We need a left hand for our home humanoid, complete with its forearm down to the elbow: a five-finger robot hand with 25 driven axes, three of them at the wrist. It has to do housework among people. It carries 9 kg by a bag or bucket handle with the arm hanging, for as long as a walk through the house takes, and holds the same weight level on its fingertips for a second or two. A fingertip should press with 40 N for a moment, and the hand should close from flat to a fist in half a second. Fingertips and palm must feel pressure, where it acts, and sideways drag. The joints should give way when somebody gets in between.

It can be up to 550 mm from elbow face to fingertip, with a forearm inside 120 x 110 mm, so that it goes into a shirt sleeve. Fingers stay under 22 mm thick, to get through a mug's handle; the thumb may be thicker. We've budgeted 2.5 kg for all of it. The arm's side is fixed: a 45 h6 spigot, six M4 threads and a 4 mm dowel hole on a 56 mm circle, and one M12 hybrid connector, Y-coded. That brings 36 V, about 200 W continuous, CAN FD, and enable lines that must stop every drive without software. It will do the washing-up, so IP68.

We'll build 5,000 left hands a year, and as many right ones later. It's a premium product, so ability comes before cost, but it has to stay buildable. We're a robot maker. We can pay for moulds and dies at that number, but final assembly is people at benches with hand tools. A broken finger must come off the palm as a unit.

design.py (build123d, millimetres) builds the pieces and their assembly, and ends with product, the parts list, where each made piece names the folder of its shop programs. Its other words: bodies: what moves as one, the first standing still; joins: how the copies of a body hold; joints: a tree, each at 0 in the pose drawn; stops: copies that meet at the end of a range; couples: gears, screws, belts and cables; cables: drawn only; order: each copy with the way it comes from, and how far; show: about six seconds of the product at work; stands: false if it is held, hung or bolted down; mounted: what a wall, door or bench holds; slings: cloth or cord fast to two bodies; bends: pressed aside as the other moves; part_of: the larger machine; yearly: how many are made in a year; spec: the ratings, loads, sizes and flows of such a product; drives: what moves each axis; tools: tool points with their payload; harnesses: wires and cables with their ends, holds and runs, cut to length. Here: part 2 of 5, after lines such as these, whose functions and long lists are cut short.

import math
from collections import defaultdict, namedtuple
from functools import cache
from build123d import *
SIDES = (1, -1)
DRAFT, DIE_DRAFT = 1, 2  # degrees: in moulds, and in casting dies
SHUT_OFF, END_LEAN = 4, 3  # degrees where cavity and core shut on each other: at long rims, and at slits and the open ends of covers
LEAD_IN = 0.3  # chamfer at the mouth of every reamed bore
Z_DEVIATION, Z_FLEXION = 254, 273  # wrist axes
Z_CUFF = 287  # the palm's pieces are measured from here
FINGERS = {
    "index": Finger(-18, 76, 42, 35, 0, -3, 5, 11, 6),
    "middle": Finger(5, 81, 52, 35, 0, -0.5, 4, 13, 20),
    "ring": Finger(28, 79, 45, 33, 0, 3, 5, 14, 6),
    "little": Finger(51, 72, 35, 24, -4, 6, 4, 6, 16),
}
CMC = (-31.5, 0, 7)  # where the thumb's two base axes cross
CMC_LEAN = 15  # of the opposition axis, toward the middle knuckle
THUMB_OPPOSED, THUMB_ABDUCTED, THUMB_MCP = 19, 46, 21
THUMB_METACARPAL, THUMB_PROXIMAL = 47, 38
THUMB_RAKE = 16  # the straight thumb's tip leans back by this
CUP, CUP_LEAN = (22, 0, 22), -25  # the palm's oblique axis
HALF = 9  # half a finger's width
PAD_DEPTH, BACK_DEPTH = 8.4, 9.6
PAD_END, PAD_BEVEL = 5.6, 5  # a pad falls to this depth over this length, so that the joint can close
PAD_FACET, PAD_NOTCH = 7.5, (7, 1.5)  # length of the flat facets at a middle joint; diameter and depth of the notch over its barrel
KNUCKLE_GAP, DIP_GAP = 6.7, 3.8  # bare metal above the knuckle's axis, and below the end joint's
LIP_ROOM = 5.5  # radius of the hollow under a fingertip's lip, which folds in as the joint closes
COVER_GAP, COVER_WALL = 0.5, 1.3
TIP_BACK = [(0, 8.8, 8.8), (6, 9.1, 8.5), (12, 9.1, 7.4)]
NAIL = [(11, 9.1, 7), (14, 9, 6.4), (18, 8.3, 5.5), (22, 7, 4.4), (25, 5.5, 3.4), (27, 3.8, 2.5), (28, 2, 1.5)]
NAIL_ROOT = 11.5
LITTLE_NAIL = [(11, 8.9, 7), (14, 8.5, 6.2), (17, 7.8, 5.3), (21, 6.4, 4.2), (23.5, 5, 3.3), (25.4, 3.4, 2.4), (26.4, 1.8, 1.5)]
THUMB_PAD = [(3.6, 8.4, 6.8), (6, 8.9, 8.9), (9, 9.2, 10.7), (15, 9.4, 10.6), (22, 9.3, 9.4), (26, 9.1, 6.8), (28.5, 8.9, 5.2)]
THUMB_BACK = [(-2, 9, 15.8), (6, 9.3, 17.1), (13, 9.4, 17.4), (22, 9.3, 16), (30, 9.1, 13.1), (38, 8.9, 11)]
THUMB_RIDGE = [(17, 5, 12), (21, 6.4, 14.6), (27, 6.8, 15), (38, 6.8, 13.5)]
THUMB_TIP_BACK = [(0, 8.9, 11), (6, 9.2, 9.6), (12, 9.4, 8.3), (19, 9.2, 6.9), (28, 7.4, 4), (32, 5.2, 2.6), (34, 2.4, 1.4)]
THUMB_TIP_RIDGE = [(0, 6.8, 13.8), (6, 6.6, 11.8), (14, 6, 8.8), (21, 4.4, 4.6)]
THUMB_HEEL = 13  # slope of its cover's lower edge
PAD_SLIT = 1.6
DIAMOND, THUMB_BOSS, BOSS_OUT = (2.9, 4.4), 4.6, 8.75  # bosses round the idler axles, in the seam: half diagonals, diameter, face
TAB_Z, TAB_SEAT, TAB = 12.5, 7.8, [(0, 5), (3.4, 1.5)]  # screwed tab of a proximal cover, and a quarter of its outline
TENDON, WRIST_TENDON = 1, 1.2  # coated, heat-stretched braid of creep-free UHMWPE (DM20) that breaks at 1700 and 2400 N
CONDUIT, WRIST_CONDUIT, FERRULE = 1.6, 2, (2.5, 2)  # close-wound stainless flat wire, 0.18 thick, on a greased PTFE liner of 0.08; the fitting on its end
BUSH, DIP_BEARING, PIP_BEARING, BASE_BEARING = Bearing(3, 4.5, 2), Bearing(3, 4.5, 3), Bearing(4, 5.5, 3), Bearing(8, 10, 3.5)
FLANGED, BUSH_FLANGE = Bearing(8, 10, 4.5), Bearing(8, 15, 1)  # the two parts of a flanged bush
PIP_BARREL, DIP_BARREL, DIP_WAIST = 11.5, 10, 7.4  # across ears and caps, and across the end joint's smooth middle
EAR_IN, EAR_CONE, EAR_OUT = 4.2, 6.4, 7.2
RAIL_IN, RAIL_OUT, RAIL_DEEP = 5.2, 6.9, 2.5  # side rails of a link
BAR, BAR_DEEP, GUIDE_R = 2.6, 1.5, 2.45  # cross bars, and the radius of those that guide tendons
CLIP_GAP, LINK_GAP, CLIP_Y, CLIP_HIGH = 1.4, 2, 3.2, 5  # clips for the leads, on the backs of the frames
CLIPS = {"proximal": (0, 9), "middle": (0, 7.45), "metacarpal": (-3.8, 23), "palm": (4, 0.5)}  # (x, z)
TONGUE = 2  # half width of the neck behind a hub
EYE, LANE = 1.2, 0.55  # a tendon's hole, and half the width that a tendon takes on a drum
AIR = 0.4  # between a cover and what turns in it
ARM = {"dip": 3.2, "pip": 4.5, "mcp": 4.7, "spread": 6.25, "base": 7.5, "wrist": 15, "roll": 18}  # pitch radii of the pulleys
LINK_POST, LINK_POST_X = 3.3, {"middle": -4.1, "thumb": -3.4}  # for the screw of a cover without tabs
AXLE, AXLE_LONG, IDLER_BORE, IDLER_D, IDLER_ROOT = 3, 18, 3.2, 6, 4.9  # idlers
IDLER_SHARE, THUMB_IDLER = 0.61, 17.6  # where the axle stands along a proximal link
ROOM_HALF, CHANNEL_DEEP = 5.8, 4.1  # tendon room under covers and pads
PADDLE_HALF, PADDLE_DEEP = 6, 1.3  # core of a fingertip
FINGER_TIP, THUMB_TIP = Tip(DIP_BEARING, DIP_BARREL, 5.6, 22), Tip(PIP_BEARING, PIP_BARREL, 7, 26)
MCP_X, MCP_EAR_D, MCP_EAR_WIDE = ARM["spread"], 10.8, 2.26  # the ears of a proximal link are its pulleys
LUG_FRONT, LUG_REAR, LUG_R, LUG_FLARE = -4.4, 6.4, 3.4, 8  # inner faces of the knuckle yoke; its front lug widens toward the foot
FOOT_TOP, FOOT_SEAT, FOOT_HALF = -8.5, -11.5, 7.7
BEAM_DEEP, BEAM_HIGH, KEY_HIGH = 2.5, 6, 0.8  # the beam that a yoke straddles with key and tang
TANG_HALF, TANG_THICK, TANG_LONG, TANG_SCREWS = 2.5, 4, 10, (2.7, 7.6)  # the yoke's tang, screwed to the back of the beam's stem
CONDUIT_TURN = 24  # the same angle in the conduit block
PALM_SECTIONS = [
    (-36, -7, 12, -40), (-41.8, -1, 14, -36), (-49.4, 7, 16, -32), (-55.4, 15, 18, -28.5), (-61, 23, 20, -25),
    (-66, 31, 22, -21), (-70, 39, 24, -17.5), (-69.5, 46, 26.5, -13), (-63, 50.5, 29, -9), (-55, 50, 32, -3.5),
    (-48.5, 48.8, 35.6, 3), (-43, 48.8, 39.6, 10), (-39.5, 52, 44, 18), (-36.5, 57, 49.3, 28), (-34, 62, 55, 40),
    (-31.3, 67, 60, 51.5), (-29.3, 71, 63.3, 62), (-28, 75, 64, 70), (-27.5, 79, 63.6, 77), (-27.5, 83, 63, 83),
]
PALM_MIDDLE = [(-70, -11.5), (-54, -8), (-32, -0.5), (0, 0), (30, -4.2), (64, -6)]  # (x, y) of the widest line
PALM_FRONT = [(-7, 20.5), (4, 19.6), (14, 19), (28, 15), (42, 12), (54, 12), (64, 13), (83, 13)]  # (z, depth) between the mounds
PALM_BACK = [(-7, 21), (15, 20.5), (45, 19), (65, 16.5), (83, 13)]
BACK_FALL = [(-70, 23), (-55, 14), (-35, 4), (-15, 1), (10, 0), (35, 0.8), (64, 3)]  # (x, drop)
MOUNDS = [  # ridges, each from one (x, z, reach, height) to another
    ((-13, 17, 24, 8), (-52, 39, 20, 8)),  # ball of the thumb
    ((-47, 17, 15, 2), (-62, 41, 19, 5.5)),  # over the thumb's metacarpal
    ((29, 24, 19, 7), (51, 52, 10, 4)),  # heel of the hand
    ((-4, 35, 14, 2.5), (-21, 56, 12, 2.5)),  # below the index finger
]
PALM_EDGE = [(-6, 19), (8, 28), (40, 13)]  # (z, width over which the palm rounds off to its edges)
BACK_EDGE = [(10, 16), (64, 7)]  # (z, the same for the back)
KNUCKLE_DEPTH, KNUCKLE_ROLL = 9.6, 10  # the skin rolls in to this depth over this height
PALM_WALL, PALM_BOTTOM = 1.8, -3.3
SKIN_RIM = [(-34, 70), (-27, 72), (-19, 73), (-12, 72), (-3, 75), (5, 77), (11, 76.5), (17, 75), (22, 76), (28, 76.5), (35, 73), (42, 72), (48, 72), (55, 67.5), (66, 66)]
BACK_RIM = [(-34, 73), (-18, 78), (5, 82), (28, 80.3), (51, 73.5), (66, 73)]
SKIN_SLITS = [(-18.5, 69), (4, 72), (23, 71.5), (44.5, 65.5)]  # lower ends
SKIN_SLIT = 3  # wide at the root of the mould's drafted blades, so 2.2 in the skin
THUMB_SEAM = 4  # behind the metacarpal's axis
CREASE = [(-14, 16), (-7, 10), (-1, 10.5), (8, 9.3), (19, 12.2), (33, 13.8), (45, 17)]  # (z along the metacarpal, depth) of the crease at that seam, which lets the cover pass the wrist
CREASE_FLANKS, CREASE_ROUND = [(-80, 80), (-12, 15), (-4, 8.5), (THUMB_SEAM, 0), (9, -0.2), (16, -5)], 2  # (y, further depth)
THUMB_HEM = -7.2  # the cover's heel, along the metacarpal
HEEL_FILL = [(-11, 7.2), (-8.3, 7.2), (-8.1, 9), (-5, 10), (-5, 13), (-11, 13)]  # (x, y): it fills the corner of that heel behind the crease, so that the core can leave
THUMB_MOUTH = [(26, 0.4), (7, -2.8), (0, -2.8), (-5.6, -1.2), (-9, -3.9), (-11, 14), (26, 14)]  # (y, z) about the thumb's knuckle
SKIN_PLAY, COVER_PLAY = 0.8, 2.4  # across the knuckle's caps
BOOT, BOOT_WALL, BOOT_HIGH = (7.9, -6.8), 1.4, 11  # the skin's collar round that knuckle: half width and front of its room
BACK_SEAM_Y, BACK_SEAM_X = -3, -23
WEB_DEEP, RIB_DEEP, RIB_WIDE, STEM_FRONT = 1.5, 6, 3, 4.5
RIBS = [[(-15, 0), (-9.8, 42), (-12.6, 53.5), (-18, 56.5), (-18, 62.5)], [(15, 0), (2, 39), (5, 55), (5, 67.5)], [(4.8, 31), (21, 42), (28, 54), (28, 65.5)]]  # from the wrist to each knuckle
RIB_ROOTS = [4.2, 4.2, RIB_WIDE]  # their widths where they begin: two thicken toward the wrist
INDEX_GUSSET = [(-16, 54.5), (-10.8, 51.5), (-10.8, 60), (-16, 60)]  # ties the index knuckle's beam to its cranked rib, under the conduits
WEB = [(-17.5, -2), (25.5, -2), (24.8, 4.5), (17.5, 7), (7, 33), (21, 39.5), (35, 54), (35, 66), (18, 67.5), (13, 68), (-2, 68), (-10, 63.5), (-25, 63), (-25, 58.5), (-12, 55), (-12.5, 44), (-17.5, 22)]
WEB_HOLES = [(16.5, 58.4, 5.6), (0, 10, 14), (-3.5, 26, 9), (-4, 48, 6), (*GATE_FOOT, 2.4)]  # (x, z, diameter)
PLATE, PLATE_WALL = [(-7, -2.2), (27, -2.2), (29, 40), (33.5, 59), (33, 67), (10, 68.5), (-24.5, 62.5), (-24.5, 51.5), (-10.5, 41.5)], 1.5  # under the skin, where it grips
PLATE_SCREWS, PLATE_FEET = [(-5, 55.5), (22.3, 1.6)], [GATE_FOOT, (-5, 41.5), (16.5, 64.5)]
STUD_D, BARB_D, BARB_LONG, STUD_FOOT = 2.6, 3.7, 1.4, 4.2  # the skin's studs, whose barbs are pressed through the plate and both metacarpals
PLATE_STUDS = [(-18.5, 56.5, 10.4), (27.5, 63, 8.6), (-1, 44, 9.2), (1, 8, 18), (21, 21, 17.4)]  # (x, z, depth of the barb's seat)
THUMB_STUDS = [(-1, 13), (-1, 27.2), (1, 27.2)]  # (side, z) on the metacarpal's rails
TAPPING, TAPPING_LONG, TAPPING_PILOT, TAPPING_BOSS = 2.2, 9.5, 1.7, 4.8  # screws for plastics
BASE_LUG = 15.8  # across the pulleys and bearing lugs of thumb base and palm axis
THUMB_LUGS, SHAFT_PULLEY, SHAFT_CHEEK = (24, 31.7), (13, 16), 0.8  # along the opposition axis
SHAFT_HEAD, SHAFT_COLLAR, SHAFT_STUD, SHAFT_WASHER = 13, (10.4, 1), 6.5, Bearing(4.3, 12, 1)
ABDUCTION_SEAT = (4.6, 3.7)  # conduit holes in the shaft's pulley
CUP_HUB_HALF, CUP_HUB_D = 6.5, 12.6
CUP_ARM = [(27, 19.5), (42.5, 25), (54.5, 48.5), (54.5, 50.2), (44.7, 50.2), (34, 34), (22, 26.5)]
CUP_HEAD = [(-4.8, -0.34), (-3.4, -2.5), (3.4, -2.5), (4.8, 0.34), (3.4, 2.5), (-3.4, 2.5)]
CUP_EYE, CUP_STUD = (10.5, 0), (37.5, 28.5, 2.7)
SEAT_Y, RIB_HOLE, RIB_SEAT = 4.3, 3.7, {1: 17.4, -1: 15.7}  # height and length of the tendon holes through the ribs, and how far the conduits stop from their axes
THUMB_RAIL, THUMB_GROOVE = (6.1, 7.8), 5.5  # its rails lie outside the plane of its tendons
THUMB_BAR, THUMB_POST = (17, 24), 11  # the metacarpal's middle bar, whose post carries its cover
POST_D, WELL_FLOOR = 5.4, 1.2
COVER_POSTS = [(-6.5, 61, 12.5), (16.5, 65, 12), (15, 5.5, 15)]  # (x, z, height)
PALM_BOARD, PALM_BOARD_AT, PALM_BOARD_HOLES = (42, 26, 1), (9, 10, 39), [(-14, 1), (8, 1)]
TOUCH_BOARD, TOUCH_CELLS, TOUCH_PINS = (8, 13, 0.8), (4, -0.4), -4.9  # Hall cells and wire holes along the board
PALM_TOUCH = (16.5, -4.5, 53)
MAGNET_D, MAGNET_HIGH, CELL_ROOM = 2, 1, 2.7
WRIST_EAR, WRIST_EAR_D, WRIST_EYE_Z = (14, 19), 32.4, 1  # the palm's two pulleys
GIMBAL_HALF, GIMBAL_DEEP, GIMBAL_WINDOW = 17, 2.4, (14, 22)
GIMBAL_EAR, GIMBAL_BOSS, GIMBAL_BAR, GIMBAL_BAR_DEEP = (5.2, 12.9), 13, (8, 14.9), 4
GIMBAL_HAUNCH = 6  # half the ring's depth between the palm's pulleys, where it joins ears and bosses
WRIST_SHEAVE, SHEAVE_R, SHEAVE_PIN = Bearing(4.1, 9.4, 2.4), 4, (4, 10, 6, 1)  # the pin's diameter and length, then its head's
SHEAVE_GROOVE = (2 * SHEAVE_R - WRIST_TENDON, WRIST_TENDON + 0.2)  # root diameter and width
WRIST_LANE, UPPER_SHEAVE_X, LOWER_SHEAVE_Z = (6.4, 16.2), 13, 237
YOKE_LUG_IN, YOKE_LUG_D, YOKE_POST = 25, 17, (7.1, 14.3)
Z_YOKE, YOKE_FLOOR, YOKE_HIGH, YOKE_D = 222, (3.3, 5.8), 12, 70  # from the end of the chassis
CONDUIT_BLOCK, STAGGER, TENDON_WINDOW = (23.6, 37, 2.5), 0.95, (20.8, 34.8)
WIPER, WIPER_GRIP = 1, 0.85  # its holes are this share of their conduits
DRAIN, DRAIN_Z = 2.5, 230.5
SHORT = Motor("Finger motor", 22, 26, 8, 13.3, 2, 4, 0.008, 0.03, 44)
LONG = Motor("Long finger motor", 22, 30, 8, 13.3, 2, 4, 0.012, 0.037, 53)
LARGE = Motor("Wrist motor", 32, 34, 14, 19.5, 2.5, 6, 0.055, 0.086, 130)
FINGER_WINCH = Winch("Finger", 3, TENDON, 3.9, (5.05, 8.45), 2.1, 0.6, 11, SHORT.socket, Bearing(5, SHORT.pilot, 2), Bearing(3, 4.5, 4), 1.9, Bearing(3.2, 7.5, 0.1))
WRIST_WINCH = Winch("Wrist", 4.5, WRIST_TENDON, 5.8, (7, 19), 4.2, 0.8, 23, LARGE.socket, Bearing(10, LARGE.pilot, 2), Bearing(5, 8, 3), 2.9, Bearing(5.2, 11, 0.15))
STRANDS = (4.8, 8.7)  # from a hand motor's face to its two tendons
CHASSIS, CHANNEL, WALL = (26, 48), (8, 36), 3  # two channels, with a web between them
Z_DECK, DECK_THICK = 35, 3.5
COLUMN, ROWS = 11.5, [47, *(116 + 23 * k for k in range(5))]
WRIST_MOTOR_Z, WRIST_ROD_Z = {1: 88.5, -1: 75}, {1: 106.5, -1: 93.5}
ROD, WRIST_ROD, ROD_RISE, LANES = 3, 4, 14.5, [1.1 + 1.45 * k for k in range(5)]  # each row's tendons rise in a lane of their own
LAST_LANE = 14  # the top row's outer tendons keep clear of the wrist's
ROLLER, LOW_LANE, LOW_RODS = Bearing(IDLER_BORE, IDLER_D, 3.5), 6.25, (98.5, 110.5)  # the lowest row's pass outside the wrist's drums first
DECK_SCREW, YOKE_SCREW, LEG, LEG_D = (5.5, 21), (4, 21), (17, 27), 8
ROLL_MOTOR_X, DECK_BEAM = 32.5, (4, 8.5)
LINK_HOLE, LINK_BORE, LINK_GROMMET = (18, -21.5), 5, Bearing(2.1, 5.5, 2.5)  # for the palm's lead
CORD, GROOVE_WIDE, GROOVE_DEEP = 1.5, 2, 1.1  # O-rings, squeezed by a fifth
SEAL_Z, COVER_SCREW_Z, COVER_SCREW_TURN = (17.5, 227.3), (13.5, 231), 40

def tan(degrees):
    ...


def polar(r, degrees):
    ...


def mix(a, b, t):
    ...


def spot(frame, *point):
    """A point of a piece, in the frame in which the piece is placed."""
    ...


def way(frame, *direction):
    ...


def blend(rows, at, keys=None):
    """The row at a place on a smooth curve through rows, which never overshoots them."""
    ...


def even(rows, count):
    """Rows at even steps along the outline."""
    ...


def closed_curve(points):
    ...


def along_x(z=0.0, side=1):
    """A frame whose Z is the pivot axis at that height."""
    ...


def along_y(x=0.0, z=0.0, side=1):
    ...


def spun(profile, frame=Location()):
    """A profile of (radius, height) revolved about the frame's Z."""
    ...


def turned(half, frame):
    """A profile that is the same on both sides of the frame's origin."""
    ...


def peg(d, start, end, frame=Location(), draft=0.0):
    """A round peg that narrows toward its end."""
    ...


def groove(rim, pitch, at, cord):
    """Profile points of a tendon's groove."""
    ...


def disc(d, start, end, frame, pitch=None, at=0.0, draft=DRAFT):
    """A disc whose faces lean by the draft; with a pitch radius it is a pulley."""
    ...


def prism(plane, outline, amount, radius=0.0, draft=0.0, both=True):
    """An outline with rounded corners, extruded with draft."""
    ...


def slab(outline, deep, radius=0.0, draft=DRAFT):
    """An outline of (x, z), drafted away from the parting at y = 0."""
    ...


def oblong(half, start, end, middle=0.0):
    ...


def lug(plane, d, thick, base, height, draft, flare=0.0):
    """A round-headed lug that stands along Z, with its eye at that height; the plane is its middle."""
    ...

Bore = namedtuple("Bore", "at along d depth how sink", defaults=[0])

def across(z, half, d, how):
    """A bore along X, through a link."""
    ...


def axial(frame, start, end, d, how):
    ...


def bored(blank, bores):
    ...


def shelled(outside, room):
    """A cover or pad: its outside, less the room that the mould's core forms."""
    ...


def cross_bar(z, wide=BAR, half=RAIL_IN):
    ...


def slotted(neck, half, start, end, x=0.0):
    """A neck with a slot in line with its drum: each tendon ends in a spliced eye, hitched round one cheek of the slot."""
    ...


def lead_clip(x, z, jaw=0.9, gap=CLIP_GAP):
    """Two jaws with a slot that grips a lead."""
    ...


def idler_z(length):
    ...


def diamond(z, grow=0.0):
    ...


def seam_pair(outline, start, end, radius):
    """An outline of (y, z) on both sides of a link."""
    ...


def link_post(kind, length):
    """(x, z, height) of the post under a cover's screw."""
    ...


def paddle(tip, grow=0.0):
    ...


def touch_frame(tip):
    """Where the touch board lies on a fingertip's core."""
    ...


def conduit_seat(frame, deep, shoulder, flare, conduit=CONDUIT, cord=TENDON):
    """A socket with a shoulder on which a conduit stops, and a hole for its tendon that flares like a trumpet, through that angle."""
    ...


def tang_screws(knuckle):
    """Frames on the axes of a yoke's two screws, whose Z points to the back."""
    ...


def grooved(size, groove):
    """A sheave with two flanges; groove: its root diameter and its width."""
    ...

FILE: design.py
# ================================================================ pads, covers and nails
def half_body(rows, side, seam=0.0):
    """Half a digit, lofted through full arches that leave the seam with draft; side -1 is the palm's."""
    with BuildPart() as half:
        for z, w, depth in even(rows, 10 if len(rows) > 2 else 2):
            d = side * depth - seam
            shoulder = w - abs(d) * tan(2 * DRAFT)
            with BuildSketch(Plane((0, seam, z))):
                with BuildLine():
                    Bezier((w, 0), (shoulder, 0.88 * d), (0.75 * w, 1.16 * d), (-0.75 * w, 1.16 * d), (-shoulder, 0.88 * d), (-w, 0))
                    Line((-w, 0), (w, 0))
                make_face()
        loft()
    return half.part


def between(start, end, side, heel=END_LEAN, toe=END_LEAN):
    """What lies between two ends that lean in from the seam by these angles."""
    far = 17
    return prism(Plane.YZ, [(-side, start - tan(heel)), (side * far, start + far * tan(heel)), (side * far, end - far * tan(toe)), (-side, end + tan(toe))], 2 * HALF)


def rail_room(start, end):
    return slab(oblong(RAIL_OUT + 0.1, start, end), RAIL_DEEP)


def root_room():
    return slab(oblong(MCP_X + MCP_EAR_WIDE / 2 + 0.1, 0, KNUCKLE_GAP), RAIL_DEEP + 0.2)


def cap_room(z, barrel):
    return peg(barrel + 2 * AIR, -2 * HALF, 2 * HALF, along_x(z) * Rot(Z=45))


def waist_room(z, waist):
    """Room round an end joint's barrel."""
    half = [(waist, EAR_IN - AIR), (DIP_BARREL / 2 + AIR, EAR_CONE - AIR), (DIP_BARREL / 2 + AIR, 2 * HALF), (0, 2 * HALF)]
    return turned(half, along_x(z) * Rot(Z=45))


def windows(z, d, start=RAIL_OUT - 0.5):
    return [peg(d, start, 2 * HALF, along_x(z, side) * Rot(Z=45)) for side in SIDES]


def diamond_windows(z):
    return seam_pair(diamond(z, AIR / 2), RAIL_OUT - 0.5, 2 * HALF, 1.3)


def tab_outline(grow=0.0):
    (_, foot), (reach, top) = ((y + grow, z + grow) for y, z in TAB)
    return [(0, TAB_Z - foot), (reach, TAB_Z - top), (reach, TAB_Z + top), (0, TAB_Z + foot), (-reach, TAB_Z + top), (-reach, TAB_Z - top)]


def well(x, z, top, d=2):
    """The sunk seat of a cap screw in a cover."""
    return peg(2 * d + 1.2, top + 16, top + WELL_FLOOR, along_y(x, z), 2 * DRAFT)


def well_wall(x, z, top, d=2):
    """The boss round a screw's well, with the hole in its floor."""
    hole, boss = d / 2 + 0.15, 2 * d - 0.65
    return spun([(hole, top), (boss, top), (boss + 0.55, top + 16), (0, top + 16), (0, top + 1.5), (hole, top + 1.5)], along_y(x, z))


def post_room(x, z, top):
    """The socket that locates a link's cover on its post, and the hole for its M1.6 screw."""
    r, hole = LINK_POST / 2 + 0.1, 1
    return spun([(0, -1), (r + top * tan(2 * DRAFT), -1), (r, top), (hole, top), (hole, top + 2), (0, top + 2)], along_y(x, z))


def facet(end, toward):
    """What a flat bevel takes off a pad's end; it shows as an arch."""
    far = end + toward * PAD_FACET
    rim = [mix((-PAD_END, end), (-PAD_DEPTH, far), t) for t in (-0.2, 1.2)]
    return prism(Plane.YZ, [tuple(rim[0]), tuple(rim[1]), (rim[1][0], rim[0][1])], 2 * HALF)


def arch(rows, start, end, half=ROOM_HALF):
    """The room under a cover, one wall below its crown."""
    inner = [(z, half, depth - COVER_WALL) for z, _, depth in rows]
    return half_body([(start, *inner[0][1:]), *inner[1:-1], (end, *inner[-1][1:])], 1, seam=-0.5)


def pad_body(rows, through=True):
    """A pad whose root leans, as the mould's core comes out there; so does its far end, where the core goes through."""
    with BuildPart() as body:
        add(half_body(rows, -1))
        add(between(rows[0][0] + 0.05, rows[-1][0] + (-0.05 if through else 2), -1), mode=Mode.INTERSECT)
    return body.part


def slit(z, end):
    with BuildPart() as body:
        with BuildSketch(Plane.XZ.offset(-1)) as section:
            SlotCenterPoint((0, z), (0, end), PAD_SLIT)
        extrude(section.sketch, 2 * PAD_DEPTH)
    return body.part


def channel(start, end):
    return slab(oblong(RAIL_IN + 0.2, start, end), CHANNEL_DEEP, draft=4)


def tab_hole(side, end=HALF + 1):
    """Clearance and counterbore for an M1.6 cap screw."""
    return spun([(0, RAIL_OUT), (0.9, RAIL_OUT), (0.9, TAB_SEAT), (1.65, TAB_SEAT), (1.7, HALF + 0.5), (1.7, end), (0, end)], along_x(TAB_Z, side) * Rot(Z=45))


@cache
def proximal_cover(length):
    rows = [(KNUCKLE_GAP - 1, HALF + 0.2, BACK_DEPTH + 0.8), (length, HALF - 0.1, BACK_DEPTH)]
    with BuildPart() as outside:
        add(half_body(rows, 1))
        add(between(KNUCKLE_GAP, length - COVER_GAP, 1), mode=Mode.INTERSECT)
        add(prism(Plane.YZ, tab_outline(), 2 * HALF, 1.2) & slab(oblong(HALF + 0.35, 0, length), BACK_DEPTH, draft=1.5 * DRAFT))
    with BuildPart() as room:
        add(arch(rows, KNUCKLE_GAP - 2, length + 1))
        add([slab(oblong(RAIL_OUT + 0.1, 0, length + 2), RAIL_DEEP), cap_room(length, PIP_BARREL), *diamond_windows(idler_z(length))])
        add(prism(Plane.XZ, oblong(RAIL_OUT + 0.1, 0, length + 2), PAD_END, draft=-DRAFT, both=False))
    return outside.part, room.part


def make_proximal_cover(length):
    return shelled(shelled(*proximal_cover(length)), [tab_hole(side) for side in SIDES])


@cache
def proximal_pad(length):
    end = length - 5
    rows = [(KNUCKLE_GAP, HALF + 0.2, PAD_END + 1), (KNUCKLE_GAP + PAD_BEVEL, HALF + 0.15, PAD_DEPTH), (end - PAD_BEVEL, HALF, PAD_DEPTH), (end, HALF - 0.2, PAD_DEPTH - 1)]
    with BuildPart() as room:
        add([rail_room(0, length), channel(1, length - 1), *windows(length, PIP_BARREL + 2 * AIR, EAR_IN - AIR)])
        add([*diamond_windows(idler_z(length)), *seam_pair(tab_outline(AIR / 2), RAIL_OUT - 0.4, 2 * HALF, 1.2)])
        add([slit(KNUCKLE_GAP, KNUCKLE_GAP + 5.5), slit(end, end - 3)])
    return shelled(pad_body(rows), facet(end, -1)), room.part


@cache
def middle_cover(length):
    rows, screw = [(-1, HALF - 0.1, BACK_DEPTH), (length + 1, HALF - 0.2, TIP_BACK[0][2])], link_post("middle", length)
    with BuildPart() as outside:
        add(half_body(rows, 1))
        add(between(COVER_GAP, length - COVER_GAP, 1), mode=Mode.INTERSECT)
        add(well(*screw, 1.6), mode=Mode.SUBTRACT)
    with BuildPart() as room:
        add(arch(rows, -2, length + 2))
        add(well_wall(*screw, 1.6), mode=Mode.SUBTRACT)
        add([rail_room(-1, length + 1), cap_room(0, PIP_BARREL), cap_room(length, DIP_BARREL), *diamond_windows(length / 2), post_room(*screw)])
    return outside.part, room.part


@cache
def middle_pad(length):
    start, end, wall = 5.4, length - DIP_GAP, length - DIP_GAP - 1.1
    rows = [(start, HALF - 0.3, PAD_DEPTH - 1), (start + PAD_BEVEL, HALF - 0.1, PAD_DEPTH), (end - PAD_BEVEL, HALF - 0.1, PAD_DEPTH), (end, HALF - 0.3, PAD_END - 0.6)]
    with BuildPart() as room:
        add([rail_room(0, wall), channel(1, wall), *windows(0, PIP_BARREL + 2 * AIR, EAR_IN - AIR), waist_room(length, DIP_WAIST / 2 + AIR)])
        add([slab(oblong(1, wall - 1, length, x), RAIL_DEEP) for x in (RAIL_OUT - 0.9, 0.9 - RAIL_OUT, -PAD_SLIT / 2)])  # the end wall closes the link, but for rails and tendon
        add([*diamond_windows(length / 2), slit(start, start + 2), peg(PAD_NOTCH[0], 0, 2 * PAD_DEPTH, along_y(0, start + PAD_NOTCH[1] - PAD_NOTCH[0] / 2, -1))])
    return shelled(pad_body(rows), facet(start, 1)), room.part


def tip_room(tip):
    return slab(paddle(tip, 0.15), PADDLE_DEEP, 1)


@cache
def tip_cover():
    with BuildPart() as outside:
        add(half_body(TIP_BACK, 1))
        add(between(COVER_GAP, NAIL_ROOT - 0.05, 1), mode=Mode.INTERSECT)
    with BuildPart() as room:
        add(arch(TIP_BACK, -1, NAIL_ROOT + 1, PADDLE_HALF - 0.7))
        add([tip_room(FINGER_TIP._replace(root=0)), cap_room(0, DIP_BARREL)])
    return outside.part, room.part


@cache
def nail(little):
    rows = LITTLE_NAIL if little else NAIL
    with BuildPart() as outside:
        add(half_body(rows, 1))
        add(between(NAIL_ROOT + 0.05, rows[-1][0] - 0.05, 1, toe=8), mode=Mode.INTERSECT)
    with BuildPart() as room:
        add(half_body([(NAIL_ROOT - 1, PADDLE_HALF - 0.7, 5.6), (FINGER_TIP.end - 1, 3.6, 2.8)], 1, seam=-0.5))
        add(tip_room(FINGER_TIP))
    return outside.part, room.part


def cell_room(frame):
    """Room for a touch board, with a pocket for a magnet over each cell."""
    wide, long = TOUCH_BOARD[0] / 2 + 0.3, TOUCH_BOARD[1] / 2 + 0.3
    return [prism(Plane(frame).offset(-0.5), oblong(wide, -long, long), CELL_ROOM + 0.5, 1.2, both=False),
            *(peg(MAGNET_D + 0.05, 0, CELL_ROOM + MAGNET_HIGH, frame * Pos(0, y, 0)) for y in TOUCH_CELLS)]


def tip_pad(rows, tip):
    with BuildPart() as room:
        add([tip_room(tip), *([waist_room(0, LIP_ROOM)] if tip == FINGER_TIP else [*windows(0, tip.barrel + 2 * AIR, EAR_IN - AIR), cap_room(0, tip.barrel - 2.2)])])
        add([slab(oblong(TONGUE + 0.2, 0, tip.root + 1.6), TONGUE + 1.3), *cell_room(touch_frame(tip))])
    return pad_body(rows, through=False), room.part


@cache
def thumb_pad():
    with BuildPart() as room:
        add([root_room(), rail_room(0, THUMB_PROXIMAL), channel(1, THUMB_PROXIMAL - 1), cap_room(0, PIP_BARREL), *windows(THUMB_IDLER, THUMB_BOSS + AIR / 2)])
        add(slab(oblong(LUG_R + 2, 0, 6.2), 2 * PAD_DEPTH, 1, 0))  # for the yoke's front lug
    return pad_body(THUMB_PAD), room.part


@cache
def thumb_cover():
    screw = link_post("thumb", THUMB_PROXIMAL)
    with BuildPart() as outside:
        add([half_body(THUMB_BACK, 1), half_body(THUMB_RIDGE, 1, seam=1)])
        add(between(-1.8, THUMB_PROXIMAL - 0.2, 1, THUMB_HEEL), mode=Mode.INTERSECT)
        add(well(*screw, 1.6), mode=Mode.SUBTRACT)
    with BuildPart() as room:
        add([arch(THUMB_BACK, -3, THUMB_PROXIMAL + 1, ROOM_HALF + 0.4), half_body([(z, HALF - COVER_WALL, depth - COVER_WALL + 0.1) for z, _, depth in THUMB_BACK[:2]], 1, seam=-0.6)])  # wider over the dome
        add(well_wall(*screw, 1.6), mode=Mode.SUBTRACT)
        add([root_room(), rail_room(-1, THUMB_PROXIMAL + 2), cap_room(0, PIP_BARREL), cap_room(THUMB_PROXIMAL, PIP_BARREL), *windows(THUMB_IDLER, THUMB_BOSS + AIR / 2), post_room(*screw)])
    return outside.part, room.part


@cache
def thumb_tip_cover():
    with BuildPart() as outside:
        add([half_body(THUMB_TIP_BACK, 1), half_body(THUMB_TIP_RIDGE, 1, seam=1)])
        add(between(COVER_GAP, THUMB_TIP_BACK[-1][0] - 0.05, 1, THUMB_RAKE + 1, 8), mode=Mode.INTERSECT)
    with BuildPart() as room:
        add(half_body([(-1, PADDLE_HALF - 0.6, 9.8), (12, PADDLE_HALF - 0.6, 6.9), (THUMB_TIP.end - 1, 3.8, 3.2)], 1, seam=-0.5))
        add([tip_room(THUMB_TIP._replace(root=0)), cap_room(0, PIP_BARREL)])
    return outside.part, room.part


# ================================================================ outside of the palm
THUMB_AXIS = Pos(CMC) * Rot(Y=CMC_LEAN)
THUMB_SHAFT = THUMB_AXIS * Rot(Z=90 + THUMB_OPPOSED)
METACARPAL = THUMB_SHAFT * Rot(X=-THUMB_ABDUCTED)
THUMB_KNUCKLE = METACARPAL * Pos(0, 0, THUMB_METACARPAL)
CUP_AXIS = Pos(CUP) * Rot(Y=CUP_LEAN)
CUP_STUD_SEAT = along_y(*CUP_STUD[:2], -1) * Pos(0, 0, -CUP_STUD[2])
PALM_TOUCH_FRAME = Pos(PALM_TOUCH) * Rot(X=90) * Rot(Z=180)
THUMB_SCREW_Z = sum(THUMB_BAR) / 2


def nearest(p, a, b):
    """How far along the line from a to b the point p lies, and how far off it."""
    t = ((p[0] - a[0]) * (b[0] - a[0]) + (p[1] - a[1]) * (b[1] - a[1])) / math.dist(a[:2], b[:2]) ** 2
    t = min(max(t, 0), 1)
    return t, math.dist(p, mix(a, b, t)[:2])


def quarter(t):
    """A quarter circle that rises from 0 to 1."""
    return math.sqrt(1 - (1 - min(max(t, 0), 1)) ** 2)


def palm_front(x, z):
    """Depth of the palm's face: its floor, the mounds round the Y-shaped hollow, and the roll toward the knuckles."""
    rise = 0
    for a, b in MOUNDS:
        t, off = nearest((x, z), a, b)
        reach, height = mix(a, b, t)[2:]
        rise += (height * max(1 - (off / reach) ** 2, 0) ** 1.3) ** 2
    rim = blend([(f.x, f.z - 4) for f in FINGERS.values()], x)[1]
    t = min(max((rim - z) / KNUCKLE_ROLL, 0), 1)
    return KNUCKLE_DEPTH + (blend(PALM_FRONT, z)[1] + math.sqrt(rise) - KNUCKLE_DEPTH) * t * (2 - t)


def palm_back(x, z):
    """Height of the back of the hand, which falls away toward the thumb."""
    return blend(PALM_BACK, z)[1] - blend(BACK_FALL, x)[1]


def creased(x, y, z, wall):
    """The palm's face, drawn back into the crease along the thumb's seam."""
    u, v, w = spot(METACARPAL.inverse(), x, y, z)
    above = 1.2 * wall - u - blend(CREASE, w)[1] - blend(CREASE_FLANKS, v)[1]
    return y + 0.9 * (max(above, 0) + max(CREASE_ROUND - abs(above), 0) ** 2 / (4 * CREASE_ROUND))

@cache
def palm_body(wall=0.0, steps=26):
    """The palm with the ball of the thumb as one loft; with a wall, the room inside it."""
    last = len(PALM_SECTIONS) - 1

    def rim(k):
        before, here, after = (blend(PALM_SECTIONS, k + step, range(last + 1)) for step in (-0.5, 0, 0.5))
        ends = []
        for i, side in ((0, 1), (2, -1)):
            dx, dz = (after[i] - before[i], after[i + 1] - before[i + 1]) if 0 < k < last else (0, 1)
            ends.append((here[i] + side * wall * dz / math.hypot(dx, dz), here[i + 1] - side * wall * dx / math.hypot(dx, dz)))
        return ends

    edges, wires = list(zip(*(rim(k / 3) for k in range(3 * last + 1)))), []
    for a, b in map(rim, range(last + 1)):
        ring = []
        for k in range(-steps // 2, 3 * steps // 2):  # from the middle of the back, round the thumb and over the palm
            x, z = mix(a, b, (1 - math.cos(math.pi * k / steps)) / 2)
            inset = min(nearest((x, z), p, q)[1] for edge in edges for p, q in zip(edge, edge[1:]))
            mid = blend(PALM_MIDDLE, x)[1]
            face, width = (wall - palm_front(x, z), blend(PALM_EDGE, z)[1]) if 0 <= k < steps else (palm_back(x, z) - wall, blend(BACK_EDGE, z)[1])
            y = mid + (face - mid) * quarter(inset / (width - wall))
            ring.append(Vector(x, creased(x, y, z, wall) if 0 < k < steps else y, z))
        wires.append(Wire([closed_curve(ring)]))
    return Solid.make_loft(wires)


def thumb_zone(seam):
    """All that lies behind the thumb's seam."""
    return prism(Plane(METACARPAL * Location(Plane.YZ)), [(seam, -30), (40, -30), (40, 70), (seam, 70)], 45)


def back_zone(gap=0.0):
    """All that the back cover takes."""
    x, y = BACK_SEAM_X + gap, BACK_SEAM_Y
    return prism(Plane.XY, [(x, y), (80, y), (80, 30), (x + 30 * tan(SHUT_OFF), 30)], 100)


def below_rim(rim, side):
    """All between the cuff and a scalloped rim; it narrows toward that side, for draft."""
    with BuildPart() as body:
        for y in (-35, 35):
            lean = side * (y - side * 10) * tan(SHUT_OFF)
            with BuildSketch(Plane.XZ.offset(-y)):
                with BuildLine():
                    top = [(x, z - lean) for x, z in rim]
                    Spline(*top)
                    Polyline(top[0], (-80, top[0][1]), (-80, PALM_BOTTOM + lean), (top[-1][0], PALM_BOTTOM + lean), top[-1])
                make_face()
        loft(ruled=True)
    return body.part


def thumb_mouth(play):
    """What skin and cover leave open round the thumb's knuckle; the seat of the front cap is countersunk."""
    r = (PIP_BARREL + play) / 2
    return [spun([(0, -HALF - 7), (r + 4, -HALF - 7), (r, -HALF - 0.5), (r, HALF + 1.6), (0, HALF + 1.6)], THUMB_KNUCKLE * along_x() * Rot(Z=60)), prism(Plane(THUMB_KNUCKLE * Location(Plane.YZ)), THUMB_MOUTH, 25)]


def thumb_boot(grow):
    half, front = BOOT
    return prism(Plane(THUMB_KNUCKLE).offset(grow - BOOT_HIGH), oblong(half + grow, front - grow, THUMB_SEAM + 5), BOOT_HIGH + 2 - 2 * grow, 2 + grow, both=False)


def stud(seat, grip, end):
    """A post inside the skin: its barb catches on the seat, behind a wall that is so thick, and its foot bears on that wall."""
    neck = STUD_D / 2 - 0.05
    return spun([(0, -BARB_LONG), (neck - 0.2, -BARB_LONG), (BARB_D / 2, 0), (neck, 0), (neck, grip), (STUD_FOOT / 2, grip), (STUD_FOOT / 2, end), (0, end)], seat)


def plate_studs():
    return [along_y(x, z, -1) * Pos(0, 0, deep) for x, z, deep in PLATE_STUDS]


@cache
def palm_skin():
    """It is buttoned on by nine barbed studs: five in the palm plate, three in the thumb's metacarpal and one in the little finger's.
    Its hem only lies against the metacarpal cover. The web stretches to twice its length, with about 20 N."""
    with BuildPart() as outside:
        add([palm_body(), thumb_boot(BOOT_WALL)])
        add(below_rim(SKIN_RIM, -1), mode=Mode.INTERSECT)
        for zone in (*thumb_mouth(SKIN_PLAY), thumb_zone(THUMB_SEAM), back_zone()):
            add(zone, mode=Mode.SUBTRACT)
        with BuildSketch(Plane.ZX.offset(-19)):
            for x, z in SKIN_SLITS:
                SlotCenterPoint((z + 5, x), (z, x), SKIN_SLIT)
        extrude(amount=15, taper=END_LEAN, mode=Mode.SUBTRACT)
        add(stud(CUP_STUD_SEAT, 2 * CUP_STUD[2], CUP_STUD[2] + 1 - BACK_SEAM_Y))
    with BuildPart() as room:
        add([palm_body(PALM_WALL), thumb_boot(0)])
        add(prism(Plane(PALM_TOUCH_FRAME).offset(CELL_ROOM), oblong(2.6, -3, 6.6), 12, 2, both=False), mode=Mode.SUBTRACT)  # carries the magnets
        add([stud(CUP_STUD_SEAT, 2 * CUP_STUD[2], 35), *(stud(seat, 8, 9) for seat in plate_studs())], mode=Mode.SUBTRACT)
        add([stud(METACARPAL * along_x(z, side) * Pos(0, 0, THUMB_RAIL[0]), THUMB_RAIL[1] - THUMB_RAIL[0], 18) for side, z in THUMB_STUDS], mode=Mode.SUBTRACT)
        add(cell_room(PALM_TOUCH_FRAME)[1:])
    return outside.part, room.part


@cache
def palm_plate():
    """It carries the skin over the conduits, on five feet; two screws from the back hold it."""
    inside, boss, pilot, floor = palm_body(PALM_WALL), TAPPING_BOSS / 2, TAPPING_PILOT / 2, TAPPING_LONG - WEB_DEEP + 0.6
    with BuildPart() as outside:
        add(inside)
        add(prism(Plane.XZ.offset(WEB_DEEP), PLATE, 26, 3.5, SHUT_OFF, both=False), mode=Mode.INTERSECT)
    with BuildPart() as room:
        add(inside.moved(Pos(0, PLATE_WALL, 0)))
        for x, z in PLATE_SCREWS:
            add(spun([(pilot, 0), (boss - 0.2, 0), (boss + 0.3, 30), (0, 30), (0, floor), (pilot, floor)], along_y(x, z, -1)), mode=Mode.SUBTRACT)
        for x, z in PLATE_FEET:
            add(peg(3.4, 30, 0, along_y(x, z, -1), DRAFT), mode=Mode.SUBTRACT)
        for seat in plate_studs():
            add(peg(BARB_D + 2, 8, 0, seat, 2 * DRAFT), mode=Mode.SUBTRACT)
            add(peg(STUD_D + 0.1, -1, 8, seat, DRAFT / 2))
        add(prism(Plane(PALM_TOUCH_FRAME), oblong(4.4, -4.8, 8.4), 20, 3, DRAFT, both=False))  # the skin gives here, over the Hall cells
    return outside.part, room.part


@cache
def back_cover():
    """Screwed to the frame's posts through sunk wells."""
    with BuildPart() as outside:
        add(palm_body())
        add(back_zone(), mode=Mode.INTERSECT)
        add(below_rim(BACK_RIM, 1), mode=Mode.INTERSECT)
        for x, z, top in COVER_POSTS:
            add(well(x, z, top), mode=Mode.SUBTRACT)
    with BuildPart() as room:
        add(palm_body(PALM_WALL))
        for x, z, top in COVER_POSTS:
            add(well_wall(x, z, top), mode=Mode.SUBTRACT)
    return outside.part, room.part


@cache
def metacarpal_cover():
    """In the metacarpal's own frame. A screw in a sunk well holds it."""
    here = METACARPAL.inverse()
    with BuildPart() as outside:
        add(palm_body().moved(here))
        add(thumb_zone(THUMB_SEAM).moved(here), mode=Mode.INTERSECT)
        add(peg(200, PALM_BOTTOM, 80).moved(here), mode=Mode.INTERSECT)
        for zone in thumb_mouth(COVER_PLAY):
            add(zone.moved(here), mode=Mode.SUBTRACT)
        add(prism(Plane.YZ, [(0, THUMB_HEM), (30, THUMB_HEM + 30 * tan(SHUT_OFF)), (30, -30), (0, -30)], 30), mode=Mode.SUBTRACT)
        add(well(0, THUMB_SCREW_Z, THUMB_POST), mode=Mode.SUBTRACT)
    with BuildPart() as room:
        add(palm_body(PALM_WALL).moved(here))
        add([well_wall(0, THUMB_SCREW_Z, THUMB_POST), prism(Plane.XY.offset(THUMB_HEM - 1), HEEL_FILL, 7, both=False)], mode=Mode.SUBTRACT)
    return outside.part, room.part


# ================================================================ inside of the palm
def flat(frame, *points):
    """Points (x, z) of a frame that leans in the palm's plane."""
    return [spot(frame, x, 0, z)[::2] for x, z in points]


def stud_hole(x, z, deep):
    return peg(STUD_D + 4 * deep * tan(2 * DIE_DRAFT), deep, -deep, along_y(x, z, -1), 2 * DIE_DRAFT)


def rib(line, root):
    """A rib along points (x, z), which narrows from its root over its first leg."""
    points = [Vector(p) for p in line]
    normals = [(b - a).normalized().rotate(Axis.Z, 90) for a, b in zip(points, points[1:])]
    mitres = [(u + v) * (RIB_WIDE / 2 / (1 + u.dot(v))) for u, v in zip(normals[:1] + normals, normals + normals[-1:])]
    mitres[0] *= root / RIB_WIDE
    outline = [p + m for p, m in zip(points, mitres)] + [p - m for p, m in zip(points, mitres)][::-1]
    return slab([(p.X, p.Y) for p in outline], RIB_DEEP, 0.8, DIE_DRAFT)


def seat_bores(knuckle, front):
    return [axial(screw, BEAM_DEEP, -front, 2.5, "thread") for screw in tang_screws(knuckle)]


def knuckle_beam(x, z, half=FOOT_HALF):
    """The beam under a knuckle yoke, with a stem for its tang."""
    top = z + FOOT_SEAT
    side = [(half, top), (half, top - BEAM_HIGH), (TANG_HALF + 0.3, top - BEAM_HIGH), (TANG_HALF + 0.3, top - TANG_LONG)]
    return slab([(x + u, v) for u, v in side] + [(x - u, v) for u, v in side[::-1]], BEAM_DEEP, 0.8)


def stem_boss(knuckle):
    """It deepens a cast stem toward the palm, for the screws' threads."""
    return prism(Plane(knuckle * Location(Plane.XZ)), oblong(TANG_HALF + 0.1, FOOT_SEAT - TANG_LONG + 0.1, FOOT_SEAT - KEY_HIGH), STEM_FRONT, 1, DIE_DRAFT, both=False)


CUP_LUG = CUP_HUB_HALF + BUSH_FLANGE.width
PALM_LUGS = [(THUMB_AXIS, z, 1) for z in THUMB_LUGS] + [(CUP_AXIS, z, -1) for z in (-CUP_LUG - FLANGED.width, CUP_LUG)]
WRIST_GROOVE = sum(WRIST_EAR) / 2


def wrist_ear(frame):
    """A pulley round a wrist bush; its faces lean from the rim of the bush's flange."""
    r, land, (inner, outer) = WRIST_EAR_D / 2, BUSH_FLANGE.outside / 2, WRIST_EAR
    lean = (r - land) * tan(2 * DIE_DRAFT)
    near = land * tan(DRAFT)
    return spun([(0, inner - near / 2), (land, inner + near / 2), (r, inner + lean), *groove(r, ARM["wrist"], WRIST_GROOVE, WRIST_TENDON), (r, outer - lean), (land, outer - near / 2), (0, outer + near / 2)], frame)


@cache
def palm_frame():
    wrist = Z_FLEXION - Z_CUFF
    board_x, board_y, board_z = PALM_BOARD_AT
    posts = COVER_POSTS + [(board_x + x, board_z + z, board_y) for x, z in PALM_BOARD_HOLES]
    fingers = [FINGERS[name] for name in ("index", "middle", "ring")]
    touch_x, touch_y, touch_z = PALM_TOUCH
    with BuildPart() as frame:
        add([slab(WEB, WEB_DEEP, 1, DIE_DRAFT), lead_clip(*CLIPS["palm"], 1.6, LINK_GAP)])
        for line, root in zip(RIBS, RIB_ROOTS):
            add(rib(line, root))
        for side in SIDES:  # the wrist's pulleys and their roots
            add(wrist_ear(along_x(wrist, side)))
            add(slab(oblong(3.4, -2.5, 9.5, side * (WRIST_GROOVE - 0.7)), RIB_DEEP + 0.5, 1, DIE_DRAFT))
        for f in fingers:  # the rib gives way to the yoke's tang, and ends flush with the stem's boss
            top = f.z + FOOT_SEAT
            for start, deep in ((-WEB_DEEP, -RIB_DEEP), (STEM_FRONT, RIB_DEEP)):
                add(prism(Plane.XZ.offset(start), oblong(TANG_HALF + 0.2, top - TANG_LONG - 0.2, top, f.x), deep, 0, -DIE_DRAFT, both=False), mode=Mode.SUBTRACT)
            add([knuckle_beam(f.x, f.z), stem_boss(Pos(f.x, 0, f.z))])
        add(slab(INDEX_GUSSET, BEAM_DEEP, 0.8, DIE_DRAFT))
        for axis, z, side in PALM_LUGS:
            add(disc(BASE_LUG, z - 0.13, z + FLANGED.width + 0.13, axis * Rot(Z=90)))
            add(slab(flat(axis, *oblong(5, z + 0.15, z + FLANGED.width - 0.15, side * 9)), 4.5, 0.8, DIE_DRAFT))
        for x, z, top in posts:
            add(peg(POST_D, 0, top, along_y(x, z), DIE_DRAFT - 0.5))
        add(prism(Plane.XZ, oblong(2.2, touch_z - 6, touch_z + 2, touch_x), -touch_y, 1, DIE_DRAFT, both=False))  # carries the palm's touch board
        for x, z, d in WEB_HOLES:
            add(spun([(0, -WEB_DEEP), (d / 2 + 0.2, -WEB_DEEP), (d / 2, 0), (d / 2 + 0.2, WEB_DEEP), (0, WEB_DEEP)], along_y(x, z)), mode=Mode.SUBTRACT)
    bores = [across(wrist, WRIST_EAR[1], FLANGED.outside, "core"),
             axial(THUMB_AXIS, THUMB_LUGS[0], THUMB_LUGS[1] + FLANGED.width, FLANGED.outside, "ream"),
             axial(CUP_AXIS, -CUP_LUG - FLANGED.width, CUP_LUG + FLANGED.width, FLANGED.outside, "ream"),
             *(bore for f in fingers for bore in seat_bores(Pos(f.x, 0, f.z), STEM_FRONT)), *(axial(along_y(x, z), top, top - 5, 2, "tap") for x, z, top in posts),
             *(axial(along_y(x, z), WEB_DEEP, -WEB_DEEP, TAPPING + 0.2, "drill") for x, z in PLATE_SCREWS),
             *(axial(along_y(side * WRIST_GROOVE, WRIST_EYE_Z), RIB_DEEP + 0.5, -RIB_DEEP - 0.5, 2.6, "drill") for side in SIDES)]
    for axis, z, side in ((THUMB_AXIS, sum(SHAFT_PULLEY) / 2, 1), (CUP_AXIS, 0, -1)):  # the conduits of these two axes stop at the ribs
        bores += [Bore(spot(axis, side * (RIB_SEAT[side] - RIB_HOLE), y, z), way(axis, side, 0, 0), EYE, RIB_HOLE, "guide") for y in (SEAT_Y, -SEAT_Y)]
    return frame.part, bores


@cache
def thumb_metacarpal():
    inner, outer = EAR_IN, EAR_IN + BASE_BEARING.width
    with BuildPart() as frame:
        for side in SIDES:
            add(disc(BASE_LUG, inner - 0.1, outer + 0.1, along_x(0, side), ARM["base"], THUMB_GROOVE))
            add(slab(oblong((THUMB_RAIL[1] - THUMB_RAIL[0]) / 2, BASE_BEARING.bore / 2, THUMB_METACARPAL + FOOT_SEAT - 1, side * sum(THUMB_RAIL) / 2), BEAM_DEEP + 0.1))
        add(cross_bar(THUMB_SCREW_Z, THUMB_BAR[1] - THUMB_BAR[0], THUMB_RAIL[0]))
        add([knuckle_beam(0, THUMB_METACARPAL), lead_clip(*CLIPS["metacarpal"])])
        add(peg(POST_D - 0.8, 0, THUMB_POST, along_y(0, THUMB_SCREW_Z), DRAFT))
        bridge = slab(oblong(1.6, -ARM["base"] - 2.2, 1 - ARM["base"], inner + 1.6), BAR_DEEP)
        add(slotted(bridge, LANE + 0.2, -ARM["base"] - EYE, 0, THUMB_GROOVE))
    return frame.part, [across(0, outer, BASE_BEARING.outside, "core"), *seat_bores(Pos(0, 0, THUMB_METACARPAL), BEAM_DEEP), axial(along_y(0, THUMB_SCREW_Z), THUMB_POST, THUMB_POST - 5, 2, "tap"),
                        *(axial(along_x(z, side), *THUMB_RAIL[::-1], STUD_D, "drill") for side, z in THUMB_STUDS)]


@cache
def little_metacarpal():
    """In the frame of its own axis."""
    f, here = FINGERS["little"], CUP_AXIS.inverse()
    r, end, rim = CUP_HUB_D / 2, CUP_HUB_HALF - 0.05, BASE_LUG / 2
    half = [*groove(rim, ARM["base"], 0, TENDON)[2:], (rim, 1.5), (r, 1.8), (r, end - 0.07), (BASE_BEARING.bore / 2, end), (0, end)]
    head = here * Pos(f.x, 0, f.z) * Rot(Z=f.yaw)
    with BuildPart() as link:
        add(turned(half, Rot(Z=90)))
        add(slab(flat(here, *CUP_ARM), CUP_STUD[2], 1, DIE_DRAFT))
        add([prism(Plane(head).offset(FOOT_SEAT), CUP_HEAD, -TANG_LONG - 1, both=False), stem_boss(here * Pos(f.x, 0, f.z))])
        add(stud_hole(*CUP_STUD).moved(here), mode=Mode.SUBTRACT)
    return link.part, [axial(Location(), -CUP_HUB_HALF, CUP_HUB_HALF, BASE_BEARING.bore, "core"), *seat_bores(head, STEM_FRONT + 0.2),
                       axial(along_y(*CUP_EYE), CUP_STUD[2], -CUP_STUD[2], EYE, "drill")]


SHAFT_SEAT, SHAFT_END = THUMB_LUGS[0] - BUSH_FLANGE.width - 0.05, THUMB_LUGS[1] + FLANGED.width + BUSH_FLANGE.width + 0.05  # 0.1 of end play
SHAFT_GROOVE = (SHAFT_PULLEY[0] + SHAFT_CHEEK, SHAFT_PULLEY[1] - SHAFT_CHEEK)
SHAFT_PROFILE = [(SHAFT_HEAD / 2 - 1.5, -SHAFT_HEAD / 2), (SHAFT_HEAD / 2, 1.5 - SHAFT_HEAD / 2), (SHAFT_HEAD / 2, SHAFT_HEAD / 2), (4, SHAFT_HEAD / 2), (4, SHAFT_PULLEY[0]),
                 (BASE_LUG / 2, SHAFT_PULLEY[0]), (BASE_LUG / 2, SHAFT_GROOVE[0]), (ARM["base"] - TENDON / 2, SHAFT_GROOVE[0]),
                 (ARM["base"] - TENDON / 2, SHAFT_GROOVE[1]), (BASE_LUG / 2, SHAFT_GROOVE[1]), (BASE_LUG / 2, SHAFT_PULLEY[1]), (4, SHAFT_PULLEY[1]),
                 (4, SHAFT_SEAT - SHAFT_COLLAR[1]), (SHAFT_COLLAR[0] / 2, SHAFT_SEAT - SHAFT_COLLAR[1]), (SHAFT_COLLAR[0] / 2, SHAFT_SEAT),
                 (FLANGED.bore / 2, SHAFT_SEAT), (FLANGED.bore / 2, SHAFT_END - LEAD_IN), (FLANGED.bore / 2 - LEAD_IN, SHAFT_END),
                 (1.5, SHAFT_END), (1.5, SHAFT_END + 1.2), (2, SHAFT_END + 1.2), (2, SHAFT_END + SHAFT_STUD - 0.5), (1.5, SHAFT_END + SHAFT_STUD)]  # ends in an M4 stud
SHAFT_FLAT = EAR_IN - 0.1
SHAFT_EYES = [(ABDUCTION_SEAT[0], side * ABDUCTION_SEAT[1]) for side in SIDES] + [(0, 5.9)]
SHAFT_BORES = [across(0, SHAFT_FLAT, BASE_BEARING.bore, "ream"),
               *(axial(Pos(x, y, 0), *SHAFT_PULLEY[::-1], EYE, "guide") for x, y in SHAFT_EYES)]


def make_thumb_shaft():
    with BuildPart() as shaft:
        add(spun([(0, -SHAFT_HEAD / 2), *SHAFT_PROFILE, (0, SHAFT_END + SHAFT_STUD)], Rot(Z=90)))
        with Locations(*((side * (SHAFT_FLAT + 2), 0, 0) for side in SIDES)):
            Box(4, SHAFT_HEAD + 1, SHAFT_HEAD + 1, mode=Mode.SUBTRACT)
    return bored(shaft.part, SHAFT_BORES)


# ================================================================ wrist
SHEAVE_Y = (WRIST_LANE[1] - WRIST_SHEAVE.width / 2, WRIST_LANE[1] + WRIST_SHEAVE.width / 2)
LOWER_SHEAVE_X = WRIST_LANE[0] + SHEAVE_R
CORNERS = [(a, b) for a in SIDES for b in SIDES]


def gimbal_throat():
    """The conduits' way between the ears, which thicken from the window to the seats of their pins."""
    rise, low = Z_FLEXION - Z_DEVIATION, GIMBAL_WINDOW[0] / 2
    high = GIMBAL_EAR[0] - 0.2 + rise * tan(DRAFT)
    return prism(Plane.XZ, [(-low, 0), (low, 0), (high, rise), (-high, rise)], GIMBAL_BAR[0])


@cache
def gimbal():
    rise, (inner, outer), end = Z_FLEXION - Z_DEVIATION, GIMBAL_EAR, YOKE_LUG_IN - BUSH_FLANGE.width - 0.05
    with BuildPart() as ring:
        add(prism(Plane.XY, oblong(GIMBAL_HALF - 0.5, -GIMBAL_WINDOW[1] / 2, GIMBAL_WINDOW[1] / 2), GIMBAL_DEEP, 0, DIE_DRAFT))
        for side in SIDES:
            for half, deep in ((GIMBAL_HALF, GIMBAL_BAR_DEEP), (outer, GIMBAL_HAUNCH)):
                add(prism(Plane.XY, oblong(half, *(side * y for y in GIMBAL_BAR)), deep, 1, DIE_DRAFT))
        add(prism(Plane.XY, oblong(outer, -GIMBAL_BAR[1], GIMBAL_BAR[1]), GIMBAL_HAUNCH, 1, DIE_DRAFT, both=False))
        add(prism(Plane.XY, oblong(GIMBAL_WINDOW[0] / 2, -GIMBAL_WINDOW[1] / 2, GIMBAL_WINDOW[1] / 2), GIMBAL_HAUNCH + 1, 2, -2 * DIE_DRAFT), mode=Mode.SUBTRACT)
        for side in SIDES:
            add(disc(GIMBAL_BOSS, GIMBAL_WINDOW[1] / 2 + 0.4, end + 0.2, along_y(side=side), draft=DIE_DRAFT))
            add(lug(Plane.YZ.offset(side * (inner + outer) / 2), GIMBAL_BOSS, outer - inner + 0.4, 0, rise, DRAFT, SHUT_OFF))
        add(gimbal_throat(), mode=Mode.SUBTRACT)
    return ring.part, [across(rise, outer - 0.1, FLANGED.bore, "ream"), axial(along_y(), -end, end, FLANGED.bore, "core"),
                       *(axial(along_y(a * UPPER_SHEAVE_X, 0, b), GIMBAL_BAR[1], SHEAVE_Y[1] - SHEAVE_PIN[1] - 0.2, SHEAVE_PIN[0], "blind") for a, b in CORNERS)]


def make_wrist_sheave():
    return grooved(WRIST_SHEAVE, SHEAVE_GROOVE)


def cover_screws():
    """Frames whose Z points out through the forearm covers' end screws."""
    return [Rot(Z=base + turn) * Rot(Y=90) for base in (0, 180) for turn in (COVER_SCREW_TURN, -COVER_SCREW_TURN)]


def rounded_plate(size, grow, start, high, draft=0.0):
    wide, long = (side / 2 + grow for side in size[:2])
    return prism(Plane.XY.offset(start), oblong(wide, -long, long), high, 1 + grow, draft, both=False)


def seal_groove(r, z):
    return spun([(r - GROOVE_DEEP, z - GROOVE_WIDE / 2), (r + 2, z - GROOVE_WIDE / 2), (r + 2, z + GROOVE_WIDE / 2), (r - GROOVE_DEEP, z + GROOVE_WIDE / 2)])


@cache
def wrist_yoke(stock=0.0):
    """It stands flat on the chassis' end, closes the motor bay and carries the gimbal; as cast, the rim has stock for turning."""
    r, rise, thick, (low, top) = YOKE_D / 2, Z_DEVIATION - Z_YOKE, FLANGED.width, YOKE_FLOOR
    face, back = SHEAVE_Y[1] - 0.15, YOKE_LUG_IN + thick + 0.6
    with BuildPart() as yoke:
        add(spun([(0, low), (r + 1.6 * stock, low), (r + stock, YOKE_HIGH), (r - 2.6, YOKE_HIGH), (r - 3, top + 0.8), (r - 3.8, top), (0, top)]))
        add(rounded_plate(CHASSIS, 1, low, -low, DIE_DRAFT))
        add([rounded_plate(CONDUIT_BLOCK, 0.25, 0, low, DIE_DRAFT), rounded_plate(TENDON_WINDOW, 0.2, top, low - top, 2 * DIE_DRAFT)], mode=Mode.SUBTRACT)
        for side in SIDES:
            add(lug(Plane.XZ.offset(side * (YOKE_LUG_IN + thick / 2)), YOKE_LUG_D, thick + 0.7, top - 0.5, rise, DRAFT))
        web = [(YOKE_POST[0], back - 2), (YOKE_POST[1] - 0.3, back - 2), *((x, math.sqrt((r - 1.8) ** 2 - x * x)) for x in (YOKE_POST[1] - 0.3, YOKE_POST[0]))]
        for a, b in CORNERS:  # posts for the lower sheaves, each with a web to the rim
            add(prism(Plane.XY.offset(top), [(a * x, b * y) for x, y in web], YOKE_HIGH - top - 1, 0, DIE_DRAFT, both=False))
            add(prism(Plane.XY.offset(low), oblong((YOKE_POST[1] - YOKE_POST[0]) / 2, b * face, b * back, a * sum(YOKE_POST) / 2), LOWER_SHEAVE_Z + SHEAVE_R - Z_YOKE - low, 1, DIE_DRAFT, both=False))
        if not stock:
            add(seal_groove(r, SEAL_Z[1] - Z_YOKE), mode=Mode.SUBTRACT)
    bores = [axial(along_y(0, rise), -YOKE_LUG_IN - thick, YOKE_LUG_IN + thick, FLANGED.outside, "core"), axial(Pos(*LINK_HOLE, 0), top, low, LINK_BORE, "drill"),
             *(axial(Pos(a * YOKE_SCREW[0], b * YOKE_SCREW[1], 0), 0, top, 3.2, "drill") for a, b in CORNERS),
             *(axial(along_y(a * LOWER_SHEAVE_X, LOWER_SHEAVE_Z - Z_YOKE, b), back - 0.4, face, SHEAVE_PIN[0], "ream") for a, b in CORNERS),
             *(axial(along_x(DRAIN_Z - Z_YOKE, side), r, r - 3.2, DRAIN, "drill") for side in SIDES),
             *(axial(Pos(0, 0, COVER_SCREW_Z[1] - Z_YOKE) * out, r, r - 3, 2, "thread") for out in cover_screws())]
    return yoke.part, bores


def strand(side, k):
    """(x, distance from the middle) at which one of its two tendons leaves a hand motor's winch."""
    return side * (CHASSIS[0] / 2 - STRANDS[k]), COLUMN + (2 * k - 1) * FINGER_WINCH.radius


def block_hole(side, column, row, k):
    """A tendon's hole in the conduit block: over its lane, and staggered against its neighbours."""
    x, y = strand(side, k)
    return x + column * (-1) ** row * STAGGER, column * (LANES[row] if row < len(LANES) else min(y, LAST_LANE))


SLOTS = [(side, column, row) for row in range(len(ROWS)) for side in SIDES for column in SIDES if row or side < 0]  # places of the 22 hand motors
TENDON_HOLES = [block_hole(*slot, k) for slot in SLOTS for k in range(2)]
WRIST_HOLES = [(a * WRIST_LANE[0], b * WRIST_LANE[1]) for a, b in CORNERS]
Z_WIPER = Z_YOKE + CONDUIT_BLOCK[2]


def make_conduit_block():
    """It takes the thrust of all conduits, and lies on the chassis' walls and web, so that it spans one channel only."""
    thick = CONDUIT_BLOCK[2]
    with BuildPart() as block:
        add(rounded_plate(CONDUIT_BLOCK, 0, 0, thick, DRAFT))
        for holes, *sizes in ((TENDON_HOLES, CONDUIT, TENDON), (WRIST_HOLES, WRIST_CONDUIT, WRIST_TENDON)):
            add([conduit_seat(Pos(x, y, thick) * Rot(X=180), thick, thick / 2, CONDUIT_TURN, *sizes) for x, y in holes], mode=Mode.SUBTRACT)
    return block.part


def make_tendon_wiper():
    """A soft sheet that the yoke squeezes onto the block. It seals round the conduits, which stand still; each tendon slides in its conduit's grease."""
    with BuildPart() as wiper:
        add(rounded_plate(CONDUIT_BLOCK, 0, 0, WIPER))
        with BuildSketch():
            for holes, conduit in ((TENDON_HOLES, CONDUIT), (WRIST_HOLES, WRIST_CONDUIT)):
                with Locations(*holes):
                    Circle(WIPER_GRIP * conduit / 2)
        extrude(amount=WIPER, mode=Mode.SUBTRACT)
    return wiper.part


# ================================================================ forearm
def motor_frame(side, y, z, lead):
    """A motor on a side wall, its shaft inward and its lead toward the front (-1) or the back."""
    return Location(Plane((side * CHASSIS[0] / 2, y, z), x_dir=(0, lead, 0), z_dir=(-side, 0, 0)))


def motor_ears(motor):
    return [polar(motor.ears, turn) for turn in (45, 225)]

# The long motors of the two lowest rows cup the palm, swing the thumb and bend the long fingers' middle joints
WALL_MOTORS = ([(LONG if row < 2 else SHORT, FINGER_WINCH, motor_frame(side, column * COLUMN, ROWS[row], column)) for side, column, row in SLOTS]
               + [(LARGE, WRIST_WINCH, motor_frame(side, 0, z, -side)) for side, z in WRIST_MOTOR_Z.items()])
ROLL_MOTOR = Pos(ROLL_MOTOR_X, 0, Z_DECK) * Rot(Z=135) * Rot(X=180)
ROLLER_R = (IDLER_ROOT + TENDON) / 2
# For each row, (distance from the middle, z, side on which its tendons pass: 1 is the outer) of its guide rollers
GUIDES = [[(LOW_LANE - ROLLER_R, LOW_RODS[0], 1), (LANES[0] + ROLLER_R, LOW_RODS[1], -1)], *([(lane + ROLLER_R, z + ROD_RISE, -1)] for lane, z in zip(LANES[1:], ROWS[1:])), []]
